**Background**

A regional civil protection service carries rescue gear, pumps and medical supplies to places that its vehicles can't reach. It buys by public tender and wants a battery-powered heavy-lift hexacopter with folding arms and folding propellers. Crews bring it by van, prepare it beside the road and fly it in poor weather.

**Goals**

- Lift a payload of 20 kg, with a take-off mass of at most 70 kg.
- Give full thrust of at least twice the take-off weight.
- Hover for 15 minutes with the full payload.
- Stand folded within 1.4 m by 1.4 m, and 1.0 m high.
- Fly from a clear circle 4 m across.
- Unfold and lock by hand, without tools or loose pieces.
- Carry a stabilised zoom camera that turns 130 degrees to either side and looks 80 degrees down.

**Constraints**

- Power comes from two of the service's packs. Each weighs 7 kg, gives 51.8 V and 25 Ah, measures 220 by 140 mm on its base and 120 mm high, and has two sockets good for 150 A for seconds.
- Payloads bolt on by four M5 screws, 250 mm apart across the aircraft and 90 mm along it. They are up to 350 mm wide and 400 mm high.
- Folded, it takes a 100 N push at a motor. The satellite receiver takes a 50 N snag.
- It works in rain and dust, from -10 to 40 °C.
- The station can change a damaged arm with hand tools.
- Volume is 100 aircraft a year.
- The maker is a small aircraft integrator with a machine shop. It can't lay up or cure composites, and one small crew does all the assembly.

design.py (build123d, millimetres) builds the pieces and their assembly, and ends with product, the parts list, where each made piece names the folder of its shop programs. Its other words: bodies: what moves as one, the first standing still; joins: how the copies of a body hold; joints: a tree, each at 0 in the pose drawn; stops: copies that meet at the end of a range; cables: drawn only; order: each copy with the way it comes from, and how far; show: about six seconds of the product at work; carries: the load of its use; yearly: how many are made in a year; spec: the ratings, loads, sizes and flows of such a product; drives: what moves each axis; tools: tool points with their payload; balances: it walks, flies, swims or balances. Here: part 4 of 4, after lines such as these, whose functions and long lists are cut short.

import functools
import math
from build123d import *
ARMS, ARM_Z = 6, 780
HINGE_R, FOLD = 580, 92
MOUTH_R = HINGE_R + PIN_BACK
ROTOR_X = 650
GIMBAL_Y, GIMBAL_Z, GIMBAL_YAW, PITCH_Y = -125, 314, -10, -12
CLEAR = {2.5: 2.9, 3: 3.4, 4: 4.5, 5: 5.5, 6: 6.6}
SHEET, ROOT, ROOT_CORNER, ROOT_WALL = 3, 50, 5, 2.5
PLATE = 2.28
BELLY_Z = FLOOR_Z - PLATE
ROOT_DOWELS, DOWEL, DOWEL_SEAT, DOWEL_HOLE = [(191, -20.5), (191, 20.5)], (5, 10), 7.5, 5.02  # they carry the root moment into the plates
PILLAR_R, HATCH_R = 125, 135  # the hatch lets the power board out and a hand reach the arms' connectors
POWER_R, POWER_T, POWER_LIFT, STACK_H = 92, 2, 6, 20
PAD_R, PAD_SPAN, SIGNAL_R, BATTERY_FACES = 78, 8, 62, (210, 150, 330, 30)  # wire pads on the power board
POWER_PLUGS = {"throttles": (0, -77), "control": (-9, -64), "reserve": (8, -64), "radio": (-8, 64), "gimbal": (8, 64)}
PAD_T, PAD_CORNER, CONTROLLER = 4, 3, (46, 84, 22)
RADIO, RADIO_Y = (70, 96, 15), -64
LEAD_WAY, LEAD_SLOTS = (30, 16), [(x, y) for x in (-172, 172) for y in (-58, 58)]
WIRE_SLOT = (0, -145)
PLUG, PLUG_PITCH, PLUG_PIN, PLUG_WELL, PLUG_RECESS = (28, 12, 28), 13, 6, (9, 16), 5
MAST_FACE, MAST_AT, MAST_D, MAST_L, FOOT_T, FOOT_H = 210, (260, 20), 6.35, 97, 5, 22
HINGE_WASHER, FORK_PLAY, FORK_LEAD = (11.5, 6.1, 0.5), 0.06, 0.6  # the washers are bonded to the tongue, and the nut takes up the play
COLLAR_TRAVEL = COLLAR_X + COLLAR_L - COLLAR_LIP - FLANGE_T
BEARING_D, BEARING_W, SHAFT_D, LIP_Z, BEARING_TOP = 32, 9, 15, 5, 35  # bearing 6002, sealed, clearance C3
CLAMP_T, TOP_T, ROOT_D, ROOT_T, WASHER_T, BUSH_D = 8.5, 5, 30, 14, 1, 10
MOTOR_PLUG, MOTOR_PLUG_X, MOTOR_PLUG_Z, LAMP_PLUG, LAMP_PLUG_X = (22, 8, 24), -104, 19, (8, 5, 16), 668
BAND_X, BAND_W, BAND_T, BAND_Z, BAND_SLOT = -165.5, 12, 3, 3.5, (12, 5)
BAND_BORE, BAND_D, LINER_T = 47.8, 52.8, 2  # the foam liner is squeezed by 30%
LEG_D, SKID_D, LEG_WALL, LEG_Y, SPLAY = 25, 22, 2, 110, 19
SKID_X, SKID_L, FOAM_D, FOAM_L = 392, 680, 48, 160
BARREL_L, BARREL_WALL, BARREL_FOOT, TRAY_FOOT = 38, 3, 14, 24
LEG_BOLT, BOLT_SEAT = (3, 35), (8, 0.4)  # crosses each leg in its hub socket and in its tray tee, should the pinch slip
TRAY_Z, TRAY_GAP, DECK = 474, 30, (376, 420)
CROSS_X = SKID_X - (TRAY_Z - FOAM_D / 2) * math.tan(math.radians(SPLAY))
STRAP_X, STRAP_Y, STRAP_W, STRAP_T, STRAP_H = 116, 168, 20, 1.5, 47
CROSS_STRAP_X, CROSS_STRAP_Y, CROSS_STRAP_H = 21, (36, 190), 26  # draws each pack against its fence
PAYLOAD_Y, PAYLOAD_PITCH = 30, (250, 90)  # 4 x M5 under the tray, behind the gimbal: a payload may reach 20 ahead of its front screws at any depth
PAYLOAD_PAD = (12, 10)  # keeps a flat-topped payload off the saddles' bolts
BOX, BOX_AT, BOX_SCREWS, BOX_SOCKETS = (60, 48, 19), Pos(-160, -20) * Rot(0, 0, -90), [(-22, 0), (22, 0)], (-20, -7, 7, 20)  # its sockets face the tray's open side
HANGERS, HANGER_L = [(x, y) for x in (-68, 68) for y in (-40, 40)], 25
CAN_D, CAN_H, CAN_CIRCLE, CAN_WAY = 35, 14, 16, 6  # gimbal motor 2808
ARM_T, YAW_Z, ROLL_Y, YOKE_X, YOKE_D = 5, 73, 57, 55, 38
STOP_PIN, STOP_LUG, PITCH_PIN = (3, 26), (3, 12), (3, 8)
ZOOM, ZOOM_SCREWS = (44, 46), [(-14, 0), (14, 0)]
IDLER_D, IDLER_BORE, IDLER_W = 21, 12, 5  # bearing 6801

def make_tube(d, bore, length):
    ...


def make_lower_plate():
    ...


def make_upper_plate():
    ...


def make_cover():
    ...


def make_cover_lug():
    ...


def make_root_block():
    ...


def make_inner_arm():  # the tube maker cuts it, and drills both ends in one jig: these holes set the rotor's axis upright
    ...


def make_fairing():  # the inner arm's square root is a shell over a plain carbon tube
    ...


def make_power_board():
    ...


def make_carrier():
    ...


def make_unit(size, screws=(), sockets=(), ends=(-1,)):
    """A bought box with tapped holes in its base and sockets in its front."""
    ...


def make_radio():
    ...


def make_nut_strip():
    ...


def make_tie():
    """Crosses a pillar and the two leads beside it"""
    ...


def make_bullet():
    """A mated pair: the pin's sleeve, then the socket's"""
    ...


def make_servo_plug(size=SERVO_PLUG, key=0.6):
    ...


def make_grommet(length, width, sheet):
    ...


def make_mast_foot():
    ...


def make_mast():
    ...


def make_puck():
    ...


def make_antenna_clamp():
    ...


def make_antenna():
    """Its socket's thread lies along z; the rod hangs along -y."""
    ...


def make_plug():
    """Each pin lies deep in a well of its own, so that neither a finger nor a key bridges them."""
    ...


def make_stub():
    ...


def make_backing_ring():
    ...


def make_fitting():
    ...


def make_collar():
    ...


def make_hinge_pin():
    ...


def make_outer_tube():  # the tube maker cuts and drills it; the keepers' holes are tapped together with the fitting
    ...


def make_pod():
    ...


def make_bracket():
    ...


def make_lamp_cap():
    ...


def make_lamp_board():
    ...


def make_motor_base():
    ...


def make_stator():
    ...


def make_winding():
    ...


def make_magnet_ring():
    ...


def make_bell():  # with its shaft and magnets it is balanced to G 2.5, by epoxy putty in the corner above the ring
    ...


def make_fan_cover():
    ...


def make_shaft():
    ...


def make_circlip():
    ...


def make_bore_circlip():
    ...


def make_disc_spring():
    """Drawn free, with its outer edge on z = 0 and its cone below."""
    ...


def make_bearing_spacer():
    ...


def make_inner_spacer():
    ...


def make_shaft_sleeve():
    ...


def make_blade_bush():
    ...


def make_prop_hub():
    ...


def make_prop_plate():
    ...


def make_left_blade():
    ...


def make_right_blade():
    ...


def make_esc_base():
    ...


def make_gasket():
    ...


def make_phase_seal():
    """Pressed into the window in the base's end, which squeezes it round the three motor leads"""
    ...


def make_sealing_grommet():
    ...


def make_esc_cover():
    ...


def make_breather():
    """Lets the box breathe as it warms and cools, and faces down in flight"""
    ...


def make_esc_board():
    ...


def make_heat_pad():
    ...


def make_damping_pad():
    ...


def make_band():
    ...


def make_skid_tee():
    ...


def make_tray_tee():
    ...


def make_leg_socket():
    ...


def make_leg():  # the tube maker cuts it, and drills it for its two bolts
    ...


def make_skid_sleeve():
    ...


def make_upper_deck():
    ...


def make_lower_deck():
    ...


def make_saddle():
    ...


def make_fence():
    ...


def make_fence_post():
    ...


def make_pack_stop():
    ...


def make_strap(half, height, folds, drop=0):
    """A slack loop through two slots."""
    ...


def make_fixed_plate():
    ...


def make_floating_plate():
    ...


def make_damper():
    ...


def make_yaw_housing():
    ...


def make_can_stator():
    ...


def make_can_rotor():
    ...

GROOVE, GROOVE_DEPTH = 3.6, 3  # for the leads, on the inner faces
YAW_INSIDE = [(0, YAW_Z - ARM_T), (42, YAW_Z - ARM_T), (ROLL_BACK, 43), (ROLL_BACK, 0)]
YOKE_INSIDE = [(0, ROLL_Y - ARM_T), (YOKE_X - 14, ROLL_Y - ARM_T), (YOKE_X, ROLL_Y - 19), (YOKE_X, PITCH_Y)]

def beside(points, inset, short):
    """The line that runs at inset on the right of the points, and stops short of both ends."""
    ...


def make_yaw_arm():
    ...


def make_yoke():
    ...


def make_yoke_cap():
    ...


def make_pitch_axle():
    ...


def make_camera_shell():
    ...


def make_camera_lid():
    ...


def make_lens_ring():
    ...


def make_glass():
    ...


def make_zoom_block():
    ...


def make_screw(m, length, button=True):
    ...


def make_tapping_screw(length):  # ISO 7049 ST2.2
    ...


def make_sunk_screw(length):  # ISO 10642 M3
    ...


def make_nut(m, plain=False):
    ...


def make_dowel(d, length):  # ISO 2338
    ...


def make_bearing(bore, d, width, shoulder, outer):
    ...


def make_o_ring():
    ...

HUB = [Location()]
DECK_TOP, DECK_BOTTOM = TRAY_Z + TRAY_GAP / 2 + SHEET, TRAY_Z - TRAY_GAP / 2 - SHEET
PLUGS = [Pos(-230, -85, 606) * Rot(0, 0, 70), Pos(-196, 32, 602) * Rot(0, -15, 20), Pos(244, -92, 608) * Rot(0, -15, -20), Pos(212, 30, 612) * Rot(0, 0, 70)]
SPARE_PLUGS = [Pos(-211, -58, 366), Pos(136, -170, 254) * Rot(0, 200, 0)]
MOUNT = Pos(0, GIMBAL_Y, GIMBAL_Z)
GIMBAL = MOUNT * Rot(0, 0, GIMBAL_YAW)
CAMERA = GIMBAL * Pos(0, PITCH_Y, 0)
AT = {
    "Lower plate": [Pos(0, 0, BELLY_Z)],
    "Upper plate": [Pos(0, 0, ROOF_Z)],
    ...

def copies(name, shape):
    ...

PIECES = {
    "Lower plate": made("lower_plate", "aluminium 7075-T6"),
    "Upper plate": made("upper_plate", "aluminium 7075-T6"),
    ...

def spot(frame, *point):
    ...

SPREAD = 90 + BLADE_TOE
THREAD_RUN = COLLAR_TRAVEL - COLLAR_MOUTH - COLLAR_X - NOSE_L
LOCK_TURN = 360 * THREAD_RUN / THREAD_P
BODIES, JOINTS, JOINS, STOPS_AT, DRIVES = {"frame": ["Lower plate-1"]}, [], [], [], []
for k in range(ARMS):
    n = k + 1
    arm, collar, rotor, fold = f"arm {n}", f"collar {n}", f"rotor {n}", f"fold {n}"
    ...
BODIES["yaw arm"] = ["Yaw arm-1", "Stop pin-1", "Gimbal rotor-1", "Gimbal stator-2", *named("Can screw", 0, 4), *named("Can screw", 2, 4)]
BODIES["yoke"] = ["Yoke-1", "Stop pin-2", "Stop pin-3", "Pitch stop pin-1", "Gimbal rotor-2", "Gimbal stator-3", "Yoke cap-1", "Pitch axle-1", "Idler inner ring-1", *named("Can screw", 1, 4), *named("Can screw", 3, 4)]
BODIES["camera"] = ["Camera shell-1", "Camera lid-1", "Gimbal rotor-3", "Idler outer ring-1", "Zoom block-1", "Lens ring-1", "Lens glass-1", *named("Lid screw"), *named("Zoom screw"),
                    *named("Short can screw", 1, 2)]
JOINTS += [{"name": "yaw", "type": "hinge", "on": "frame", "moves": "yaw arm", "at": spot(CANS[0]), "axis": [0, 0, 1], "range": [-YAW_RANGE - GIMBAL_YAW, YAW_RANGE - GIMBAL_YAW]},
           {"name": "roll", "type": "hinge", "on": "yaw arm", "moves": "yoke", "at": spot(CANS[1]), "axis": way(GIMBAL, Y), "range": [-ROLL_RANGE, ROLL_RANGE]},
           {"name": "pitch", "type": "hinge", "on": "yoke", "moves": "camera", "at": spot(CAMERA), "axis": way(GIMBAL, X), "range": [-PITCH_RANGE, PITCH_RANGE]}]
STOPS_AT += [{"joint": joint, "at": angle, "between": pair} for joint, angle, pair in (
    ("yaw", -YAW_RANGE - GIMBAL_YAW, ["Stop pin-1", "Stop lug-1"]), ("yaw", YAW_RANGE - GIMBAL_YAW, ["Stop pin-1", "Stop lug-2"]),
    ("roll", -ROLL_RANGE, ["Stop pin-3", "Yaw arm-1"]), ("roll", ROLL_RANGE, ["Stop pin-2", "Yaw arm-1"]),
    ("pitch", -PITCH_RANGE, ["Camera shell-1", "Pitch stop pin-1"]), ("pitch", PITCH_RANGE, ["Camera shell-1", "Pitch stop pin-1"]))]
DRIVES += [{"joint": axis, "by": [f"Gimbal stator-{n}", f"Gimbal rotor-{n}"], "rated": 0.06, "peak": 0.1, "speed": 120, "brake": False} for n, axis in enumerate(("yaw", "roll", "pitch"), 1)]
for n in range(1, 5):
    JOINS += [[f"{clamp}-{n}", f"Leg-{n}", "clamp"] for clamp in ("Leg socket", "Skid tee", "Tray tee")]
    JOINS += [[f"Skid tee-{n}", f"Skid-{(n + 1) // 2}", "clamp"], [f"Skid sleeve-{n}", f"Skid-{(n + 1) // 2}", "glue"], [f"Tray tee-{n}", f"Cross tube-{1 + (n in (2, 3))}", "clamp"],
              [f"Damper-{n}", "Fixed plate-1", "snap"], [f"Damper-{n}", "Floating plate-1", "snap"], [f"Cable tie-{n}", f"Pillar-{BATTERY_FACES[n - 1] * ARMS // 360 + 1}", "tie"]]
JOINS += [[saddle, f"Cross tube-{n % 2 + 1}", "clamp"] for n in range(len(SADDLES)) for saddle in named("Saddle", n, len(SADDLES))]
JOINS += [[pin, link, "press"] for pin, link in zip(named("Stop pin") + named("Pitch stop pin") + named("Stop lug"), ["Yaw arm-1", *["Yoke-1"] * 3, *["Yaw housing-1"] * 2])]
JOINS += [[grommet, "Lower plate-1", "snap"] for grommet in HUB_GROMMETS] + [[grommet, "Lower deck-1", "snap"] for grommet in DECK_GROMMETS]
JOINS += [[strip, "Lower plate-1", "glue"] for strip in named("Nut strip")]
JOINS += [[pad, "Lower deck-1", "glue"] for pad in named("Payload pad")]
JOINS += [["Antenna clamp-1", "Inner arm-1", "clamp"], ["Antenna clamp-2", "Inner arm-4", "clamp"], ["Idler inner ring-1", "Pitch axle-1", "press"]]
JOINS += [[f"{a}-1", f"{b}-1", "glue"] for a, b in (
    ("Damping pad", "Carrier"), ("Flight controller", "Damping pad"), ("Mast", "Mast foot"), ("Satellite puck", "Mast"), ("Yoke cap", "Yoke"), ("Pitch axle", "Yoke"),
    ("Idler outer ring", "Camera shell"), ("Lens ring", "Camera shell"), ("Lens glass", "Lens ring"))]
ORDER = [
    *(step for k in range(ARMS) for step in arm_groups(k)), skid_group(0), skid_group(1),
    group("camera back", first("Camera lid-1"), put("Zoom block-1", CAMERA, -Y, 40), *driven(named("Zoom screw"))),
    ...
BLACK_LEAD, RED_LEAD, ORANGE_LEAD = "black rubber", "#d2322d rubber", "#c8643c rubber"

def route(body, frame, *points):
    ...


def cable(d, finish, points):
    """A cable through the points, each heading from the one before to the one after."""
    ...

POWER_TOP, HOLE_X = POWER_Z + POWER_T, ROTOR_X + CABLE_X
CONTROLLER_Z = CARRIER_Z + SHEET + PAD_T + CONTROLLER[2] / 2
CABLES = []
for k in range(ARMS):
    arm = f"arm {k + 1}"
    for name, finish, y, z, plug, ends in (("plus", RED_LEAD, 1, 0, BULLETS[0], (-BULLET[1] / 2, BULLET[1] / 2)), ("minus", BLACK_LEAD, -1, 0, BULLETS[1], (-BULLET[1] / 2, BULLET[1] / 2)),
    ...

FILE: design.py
for plug, (x, y), face in zip(PLUGS, LEAD_SLOTS, BATTERY_FACES):
    for s, finish in ((1, RED_LEAD), (-1, BLACK_LEAD)):
        side = math.copysign(1, x) * s
        CABLES.append(cable(6, finish, route("frame", Rot(0, 0, face), (PAD_R, s * PAD_SPAN, POWER_TOP), (PAD_R + 6, s * PAD_SPAN, POWER_TOP + 14),
                                             *((PILLAR_R + r, 6 * s, ARM_Z) for r in (-14, 0, 14)))
                            + route("frame", HUB[0], (0.92 * x, 1.1 * y + 4 * side, ARM_Z - 5), (x, y + 4 * side, BELLY_Z), (1.08 * x, y + 7 * side, BELLY_Z - 55))
                            + route("frame", plug, (PLUG_PITCH / 2 * s, 0, 24), (PLUG_PITCH / 2 * s, 0, 0))))
FRONT, RADIO_FRONT, RADIO_Z = -CONTROLLER[1] / 2, RADIO_Y - RADIO[1] / 2, BELLY_Z - RADIO[2] / 2
BOX_Z = DECK_BOTTOM + SHEET + BOX[2] / 2
BOX_PORTS = [[spot(BOX_AT, x, -BOX[1] / 2 - out, BOX_Z) for out in (8, 0)] for x in BOX_SOCKETS]
GIMBAL_LEAD = [(*POWER_PLUGS["gimbal"], POWER_TOP), (0, 68, 778), (-50, 72, 790), (-120, 42, 792), (-168, 46, 772), (-172, 47, BELLY_Z), (-180, 30, 660), (-205, 6, 540), (-206, 0, 486), *BOX_PORTS[0]]
CABLES += [cable(d, finish, route("frame", HUB[0], *points)) for d, finish, points in (
    (4, BLACK_LEAD, [(*POWER_PLUGS["throttles"], POWER_TOP), (0, -74, ARM_Z), (0, -64, CONTROLLER_Z - 3), (0, FRONT, CONTROLLER_Z)]),
    *((3, BLACK_LEAD, [(*POWER_PLUGS[name], POWER_TOP), (20 * s, -62, 780), (34 * s, -46, 796), (34 * s, 44, CONTROLLER_Z), (22 * s, 58, CONTROLLER_Z), (12 * s, -FRONT, CONTROLLER_Z)])
      for name, s in (("control", -1), ("reserve", 1))),
    (3, BLACK_LEAD, [(*POWER_PLUGS["radio"], POWER_TOP), (-16, 64, 778), (-58, 48, 788), (-60, -50, 788), (-10, -100, ARM_Z), (-8, -138, 768), (-8, WIRE_SLOT[1], 751), (-14, -130, RADIO_Z - 2),
                     (-18, RADIO_FRONT, RADIO_Z)]),
    (2.5, BLACK_LEAD, [(12, FRONT, CONTROLLER_Z), (12, -80, 795), (8, -138, 770), (8, WIRE_SLOT[1], 751), (14, -130, RADIO_Z - 2), (18, RADIO_FRONT, RADIO_Z)]),
    (4, BLACK_LEAD, [(-12, FRONT, CONTROLLER_Z), (-20, -66, 796), (-100, -90, 790), (-160, -72, 772), (-172, -68, BELLY_Z), (-186, -84, 705), (-222, -128, 682),
                     (-246, -158, 720), (-240, -153, 790), (-222, -146, 832), (-222, -154, BELLY_Z + MAST_L + 0.5)]),
    *((2, finish, [(x + s, y + s, z) for x, y, z in GIMBAL_LEAD]) for s, finish in ((-1.2, RED_LEAD), (0, BLACK_LEAD), (1.2, RED_LEAD))),
    (1.6, ORANGE_LEAD, [(0, RADIO_FRONT, RADIO_Z), (-6, -121, 738), (-24, -112, 722), (-56, -112, 665), (-131, -100, 603), (-185, -80, 592), (-203, -40, 540), (-204, -15, 484),
                        *BOX_PORTS[1]]),  # control and video, between radio and gimbal
    (2, ORANGE_LEAD, [*BOX_PORTS[2][::-1], (-198, -40, BOX_Z + 8), (-170, -70, 483), (-135, -110, 487.5), (-128, -150, 478), (-128, -170, DECK_BOTTOM), (-148, -140, 398), (-178, -100, 352),
                      (-214, -62, 314), (-213, -58, 340), spot(SPARE_PLUGS[0])]),  # two spare outputs for a payload
    (2, ORANGE_LEAD, [*BOX_PORTS[2][::-1], (-196, -42, BOX_Z + 10), (-150, -66, 481), (60, -84, 480), (96, -110, 487.5), (120, -150, 478), (128, -170, DECK_BOTTOM), (139, -170, 396),
                      (144, -170, 348), (150, -170, 297), spot(SPARE_PLUGS[1])]),
    (7, BLACK_LEAD, [*BOX_PORTS[3][::-1], (-210, -54, 462), (-206, -84, 442), (-180, -108, 420), (-120, -128, 402), (-60, -126, 412),
                     (-CAN_D / 2 + 4, GIMBAL_Y, GIMBAL_Z + YAW_Z + CAN_H + 20)]))]
for s, antenna in zip((1, -1), AT["Antenna"]):
    CABLES.append(cable(1.8, BLACK_LEAD, route("frame", HUB[0], (s * RADIO[0] / 2, -30, RADIO_Z), (s * 100, -14, 742), (s * 250, -6, 750), (s * 360, -6, 752), (s * 430, -18, 738))
                        + route("frame", antenna, (0, 0, -18), (0, 0, -10))))
CABLES.append(cable(2.5, BLACK_LEAD, route("frame", MOUNT, (-CAN_D / 2 + 4, 0, YAW_Z + CAN_H + 20), (0, 0, YAW_Z + CAN_H + 8), (0, 0, YAW_Z + CAN_H - 2))))


def link_lead(inside, ways):
    """Out of one hollow shaft in a bend of three diameters, along the groove, and into the next shaft; ways: the side of the link on which each motor lies."""
    line, bend, ends = [Vector(*p) for p in beside(inside, -GROOVE_DEPTH / 2, 0)], 7.5, []
    for end, inward, side in zip((line[0], line[-1]), (line[1], line[-2]), ways):
        along, across = (inward - end).normalized(), Vector(*side)
        ends.append([end + along * (bend - 1.5 - bend * math.cos(a)) + across * bend * (1 - math.sin(a)) for a in (0, math.pi / 4, math.pi / 2)])
    middle = [corner + (other - corner).normalized() * out for before, corner, after in zip(line, line[1:], line[2:]) for other, out in ((before, 7), (before, 3), (after, 3), (after, 7))]
    return [tuple(p)[:2] for p in ends[0] + middle + ends[1][::-1]]


YAW_LEAD, YOKE_LEAD = link_lead(YAW_INSIDE, ((0, 1), (-1, 0))), link_lead(YOKE_INSIDE, ((0, 1), (-1, 0)))
CABLES.append(cable(2.5, BLACK_LEAD, route("frame", MOUNT, (0, 0, YAW_Z + CAN_H - 2)) + route("yaw arm", GIMBAL, *((0, y, z) for y, z in YAW_LEAD))
                    + route("yoke", GIMBAL, *((x, y, 0) for x, y in YOKE_LEAD))
                    + route("camera", CAMERA, (YOKE_X - CAN_H - 4, 0, 0), (ZOOM[0] / 2, 0, 0))))

NUMBERS = range(1, ARMS + 1)
SHOW = [{"move": {f"fold {n}": FOLD for n in NUMBERS}, "seconds": 1.5},
        {"move": {f"lock {n}.slide": COLLAR_TRAVEL - THREAD_RUN for n in NUMBERS}, "seconds": 0.4},
        {"move": {**{f"lock {n}.slide": COLLAR_TRAVEL for n in NUMBERS}, **{f"lock {n}.turn": LOCK_TURN for n in NUMBERS},
                  **{f"blade {n}{letter}": SPREAD for n in NUMBERS for letter in "ab"}}, "seconds": 1},
        {"move": {**{f"rotor {n}": 720 for n in NUMBERS}, "yaw": 80, "pitch": 70}, "seconds": 1.6, "steady": True},
        {"move": {**{f"rotor {n}": 1800 for n in NUMBERS}, "yaw": -70, "roll": 25, "pitch": 10}, "seconds": 1.8, "steady": True}]

if __name__ == "__main__":
    assembly = Compound(children=[
        *copies("Lower plate", make_lower_plate()),  # Lower plate
        *copies("Upper plate", make_upper_plate()),  # Upper plate
        *copies("Lead grommet", make_grommet(*LEAD_WAY, PLATE)),  # Lead grommet
        *copies("Deck grommet", make_grommet(*LEAD_WAY, SHEET)),  # Deck grommet
        *copies("Cover", make_cover()),  # Cover
        *copies("Cover lug", make_cover_lug()),  # Cover lug
        *copies("Lug screw", make_screw(3, 8)),  # Lug screw
        *copies("Cover screw", make_screw(3, 8)),  # Cover screw
        *copies("Pillar", make_tube(6, 3, ROOT)),  # Pillar
        *copies("Pillar foot screw", make_screw(3, 8)),  # Pillar foot screw
        *copies("Pillar head screw", make_screw(3, 8)),  # Pillar head screw
        *copies("Inner arm", make_inner_arm()),  # Inner arm
        *copies("Arm fairing", make_fairing()),  # Arm fairing
        *copies("Root block", make_root_block()),  # Root block
        *copies("Root bolt", make_screw(4, 10, False)),  # Root bolt
        *copies("Root dowel", make_dowel(*DOWEL)),  # Root dowel
        *copies("Root cross bolt", make_screw(5, 60, False)),  # Root cross bolt
        *copies("Root cross nut", make_nut(5)),  # Root cross nut
        *copies("Power board", make_power_board()),  # Power board
        *copies("Arm connector", make_bullet()),  # Arm connector
        *copies("Return connector", make_bullet()),  # Return connector
        *copies("Signal plug", make_servo_plug()),  # Signal plug
        *copies("Cable tie", make_tie()),  # Cable tie
        *copies("Board sleeve", make_tube(6, 3.2, POWER_LIFT)),  # Board sleeve
        *copies("Stack spacer", make_tube(6, 3, STACK_H)),  # Stack spacer
        *copies("Stack screw", make_screw(3, 16)),  # Stack screw
        *copies("Carrier", make_carrier()),  # Carrier
        *copies("Carrier screw", make_screw(3, 8)),  # Carrier screw
        *copies("Damping pad", make_damping_pad()),  # Damping pad
        *copies("Flight controller", make_unit(CONTROLLER, sockets=(-12, 0, 12), ends=(-1, 1))),  # Flight controller
        *copies("Radio", make_radio()),  # Radio
        *copies("Nut strip", make_nut_strip()),  # Nut strip
        *copies("Radio screw", make_screw(3, 16)),  # Radio screw
        *copies("Mast foot", make_mast_foot()),  # Mast foot
        *copies("Foot screw", make_screw(3, 16)),  # Foot screw
        *copies("Mast", make_mast()),  # Mast
        *copies("Satellite puck", make_puck()),  # Satellite puck
        *copies("Antenna clamp", make_antenna_clamp()),  # Antenna clamp
        *copies("Antenna screw", make_screw(3, 20)),  # Antenna screw
        *copies("Antenna clamp nut", make_nut(3)),  # Antenna clamp nut
        *copies("Antenna", make_antenna()),  # Antenna
        *copies("Antenna nut", make_nut(6, plain=True)),  # Antenna nut
        *copies("Battery plug", make_plug()),  # Battery plug
        *copies("Stub", make_stub()),  # Stub
        *copies("Backing ring", make_backing_ring()),  # Backing ring
        *copies("Stub screw", make_screw(4, 12)),  # Stub screw
        *copies("Ear screw", make_screw(3, 10)),  # Ear screw
        *copies("O-ring", make_o_ring()),  # O-ring
        *copies("Hinge pin", make_hinge_pin()),  # Hinge pin
        *copies("Hinge washer", make_tube(*HINGE_WASHER)),  # Hinge washer
        *copies("Hinge nut", make_nut(5, plain=True)),  # Hinge nut
        *copies("Fitting", make_fitting()),  # Fitting
        *copies("Keeper screw", make_screw(3, 4)),  # Keeper screw
        *copies("Collar", make_collar()),  # Collar
        *copies("Outer tube", make_outer_tube()),  # Outer tube
        *copies("Pod clamp", make_pod()),  # Pod clamp
        *copies("Pod pinch screw", make_screw(4, 25, False)),  # Pod pinch screw
        *copies("Pod nose screw", make_screw(3, 12, False)),  # Pod nose screw
        *copies("Pod key screw", make_screw(3, 5)),  # Pod key screw
        *copies("Pod bracket", make_bracket()),  # Pod bracket
        *copies("Bracket screw", make_screw(3, 12)),  # Bracket screw
        *copies("Lamp cap", make_lamp_cap()),  # Lamp cap
        *copies("Lamp board", make_lamp_board()),  # Lamp board
        *copies("Lamp plug", make_servo_plug(LAMP_PLUG, 1)),  # Lamp plug
        *copies("Lamp screw", make_screw(2.5, 5)),  # Lamp screw
        *copies("Controller base", make_esc_base()),  # Controller base
        *copies("Controller cover", make_esc_cover()),  # Controller cover
        *copies("Controller board", make_esc_board()),  # Controller board
        *copies("Board screw", make_screw(2.5, 6)),  # Board screw
        *copies("Breather", make_breather()),  # Breather
        *copies("Heat pad", make_heat_pad()),  # Heat pad
        *copies("Controller grommet", make_sealing_grommet()),  # Controller grommet
        *copies("Controller gasket", make_gasket()),  # Controller gasket
        *copies("Phase seal", make_phase_seal()),  # Phase seal
        *copies("Motor plug", make_servo_plug(MOTOR_PLUG, 2)),  # Motor plug
        *copies("Controller screw", make_screw(3, 12)),  # Controller screw
        *copies("Tail screw", make_screw(3, 10)),  # Tail screw
        *copies("Band", make_band()),  # Band
        *copies("Band liner", make_tube(BAND_BORE, BAND_BORE - 2 * LINER_T, BAND_W)),  # Band liner
        *copies("Band screw", make_screw(3, 8)),  # Band screw
        *copies("Motor base", make_motor_base()),  # Motor base
        *copies("Motor screw", make_screw(4, 12, False)),  # Motor screw
        *copies("Stator", make_stator()),  # Stator
        *copies("Winding", make_winding()),  # Winding
        *copies("Magnet ring", make_magnet_ring()),  # Magnet ring
        *copies("Bearing outer ring", make_bearing(SHAFT_D, BEARING_D, BEARING_W, 20.4, True)),  # Bearing outer ring
        *copies("Bearing inner ring", make_bearing(SHAFT_D, BEARING_D, BEARING_W, 20.4, False)),  # Bearing inner ring
        *copies("Bearing spacer", make_bearing_spacer()),  # Bearing spacer
        *copies("Inner spacer", make_inner_spacer()),  # Inner spacer
        *copies("Bore circlip", make_bore_circlip()),  # Bore circlip
        *copies("Shaft sleeve", make_shaft_sleeve()),  # Shaft sleeve
        *copies("Shaft", make_shaft()),  # Shaft
        *copies("Circlip", make_circlip()),  # Circlip
        *copies("Bell", make_bell()),  # Bell
        *copies("Fan cover", make_fan_cover()),  # Fan cover
        *copies("Fan screw", make_screw(2.5, 8)),  # Fan screw
        *copies("Propeller hub", make_prop_hub()),  # Propeller hub
        *copies("Propeller plate", make_prop_plate()),  # Propeller plate
        *copies("Propeller screw", make_screw(4, 40)),  # Propeller screw
        *copies("Blade bush", make_blade_bush()),  # Blade bush
        *copies("Blade washer", make_tube(28, BUSH_D + 0.2, WASHER_T)),  # Blade washer
        *copies("Blade spring", make_disc_spring()),  # Blade spring
        *copies("Blade screw", make_screw(6, 10)),  # Blade screw
        *copies("Left blade", make_left_blade()),  # Left blade
        *copies("Right blade", make_right_blade()),  # Right blade
        *copies("Leg socket", make_leg_socket()),  # Leg socket
        *copies("Socket screw", make_screw(4, 12)),  # Socket screw
        *copies("Socket pinch screw", make_screw(3, 10, False)),  # Socket pinch screw
        *copies("Leg bolt", make_screw(*LEG_BOLT, False)),  # Leg bolt
        *copies("Leg bolt nut", make_nut(3)),  # Leg bolt nut
        *copies("Leg", make_leg()),  # Leg
        *copies("Skid tee", make_skid_tee()),  # Skid tee
        *copies("Skid tee screw", make_screw(3, 10, False)),  # Skid tee screw
        *copies("Skid", make_tube(SKID_D, SKID_D - 2 * LEG_WALL, SKID_L)),  # Skid
        *copies("Skid sleeve", make_skid_sleeve()),  # Skid sleeve
        *copies("Tray tee", make_tray_tee()),  # Tray tee
        *copies("Tray tee screw", make_screw(3, 10, False)),  # Tray tee screw
        *copies("Cross tube", make_tube(SKID_D, SKID_D - 2 * LEG_WALL, 2 * (CROSS_X - TRAY_FOOT))),  # Cross tube
        *copies("Saddle", make_saddle()),  # Saddle
        *copies("Saddle bolt", make_sunk_screw(45)),  # Saddle bolt
        *copies("Saddle nut", make_nut(3)),  # Saddle nut
        *copies("Upper deck", make_upper_deck()),  # Upper deck
        *copies("Payload pad", make_tube(PAYLOAD_PAD[0], CLEAR[5], PAYLOAD_PAD[1])),  # Payload pad
        *copies("Lower deck", make_lower_deck()),  # Lower deck
        *copies("Deck spacer", make_tube(6, 3, TRAY_GAP)),  # Deck spacer
        *copies("Upper deck screw", make_sunk_screw(10)),  # Upper deck screw
        *copies("Lower deck screw", make_screw(3, 8)),  # Lower deck screw
        *copies("Fence", make_fence()),  # Fence
        *copies("Fence post", make_fence_post()),  # Fence post
        *copies("Post screw", make_screw(3, 10)),  # Post screw
        *copies("Fence screw", make_sunk_screw(10)),  # Fence screw
        *copies("Pack stop", make_pack_stop()),  # Pack stop
        *copies("Stop screw", make_screw(3, 12)),  # Stop screw
        *copies("Stop nut", make_nut(3)),  # Stop nut
        *copies("Strap", make_strap(STRAP_X, STRAP_H, 1)),  # Strap
        *copies("Cross strap", make_strap((CROSS_STRAP_Y[1] - CROSS_STRAP_Y[0]) / 2, CROSS_STRAP_H, 2, STRAP_T + 0.2)),  # Cross strap
        *copies("Gimbal box", make_unit(BOX, BOX_SCREWS, BOX_SOCKETS)),  # Gimbal box
        *copies("Box screw", make_screw(3, 8)),  # Box screw
        *copies("Hanger", make_tube(6, 3, HANGER_L)),  # Hanger
        *copies("Hanger head screw", make_screw(3, 8)),  # Hanger head screw
        *copies("Hanger foot screw", make_screw(3, 8)),  # Hanger foot screw
        *copies("Fixed plate", make_fixed_plate()),  # Fixed plate
        *copies("Floating plate", make_floating_plate()),  # Floating plate
        *copies("Damper", make_damper()),  # Damper
        *copies("Yaw housing", make_yaw_housing()),  # Yaw housing
        *copies("Housing screw", make_screw(2.5, 8)),  # Housing screw
        *copies("Gimbal stator", make_can_stator()),  # Gimbal stator
        *copies("Gimbal rotor", make_can_rotor()),  # Gimbal rotor
        *copies("Short can screw", make_screw(2.5, 6)),  # Short can screw
        *copies("Can screw", make_screw(2.5, 8)),  # Can screw
        *copies("Yaw arm", make_yaw_arm()),  # Yaw arm
        *copies("Yoke", make_yoke()),  # Yoke
        *copies("Stop pin", make_dowel(*STOP_PIN)),  # Stop pin
        *copies("Stop lug", make_dowel(*STOP_LUG)),  # Stop lug
        *copies("Pitch stop pin", make_dowel(*PITCH_PIN)),  # Pitch stop pin
        *copies("Yoke cap", make_yoke_cap()),  # Yoke cap
        *copies("Pitch axle", make_pitch_axle()),  # Pitch axle
        *copies("Idler outer ring", make_bearing(IDLER_BORE, IDLER_D, IDLER_W, 14.9, True)),  # Idler outer ring
        *copies("Idler inner ring", make_bearing(IDLER_BORE, IDLER_D, IDLER_W, 14.9, False)),  # Idler inner ring
        *copies("Camera shell", make_camera_shell()),  # Camera shell
        *copies("Camera lid", make_camera_lid()),  # Camera lid
        *copies("Lid screw", make_tapping_screw(9.5)),  # Lid screw
        *copies("Zoom block", make_zoom_block()),  # Zoom block
        *copies("Zoom screw", make_screw(2.5, 6)),  # Zoom screw
        *copies("Lens ring", make_lens_ring()),  # Lens ring
        *copies("Lens glass", make_glass()),  # Lens glass
    ])

product = {
    "name": "Heavy-lift hexacopter with folding arms", "yearly": 100, "pieces": PIECES, "bodies": BODIES, "joins": JOINS, "joints": JOINTS, "stops": STOPS_AT, "drives": DRIVES,
    "tools": [{"on": "Lower deck-1", "at": [0, PAYLOAD_Y, DECK_BOTTOM], "payload_kg": 20}], "balances": True, "cables": CABLES, "order": ORDER, "show": SHOW,
    "carries": [{"on": ["Upper deck-1"], "newtons": 340}],  # two packs and the payload
    "spec": {"grams": 26000, "volts": 51.8,
             "loads": [{"on": "Pod clamp-1", "newtons": 100, "way": [0, 1, 0]}, {"on": "Satellite puck-1", "newtons": 50, "way": [1, 0, 0]},  # knocks
                       {"on": "Stub-1", "newtons": 250, "way": [0, 0, 1], "at": [MOUTH_R + ROTOR_X, 0, ARM_Z]},  # a rotor's full thrust
                       {"on": "Lower deck-1", "newtons": 196, "way": [0, 0, -1]}]},  # the payload
}
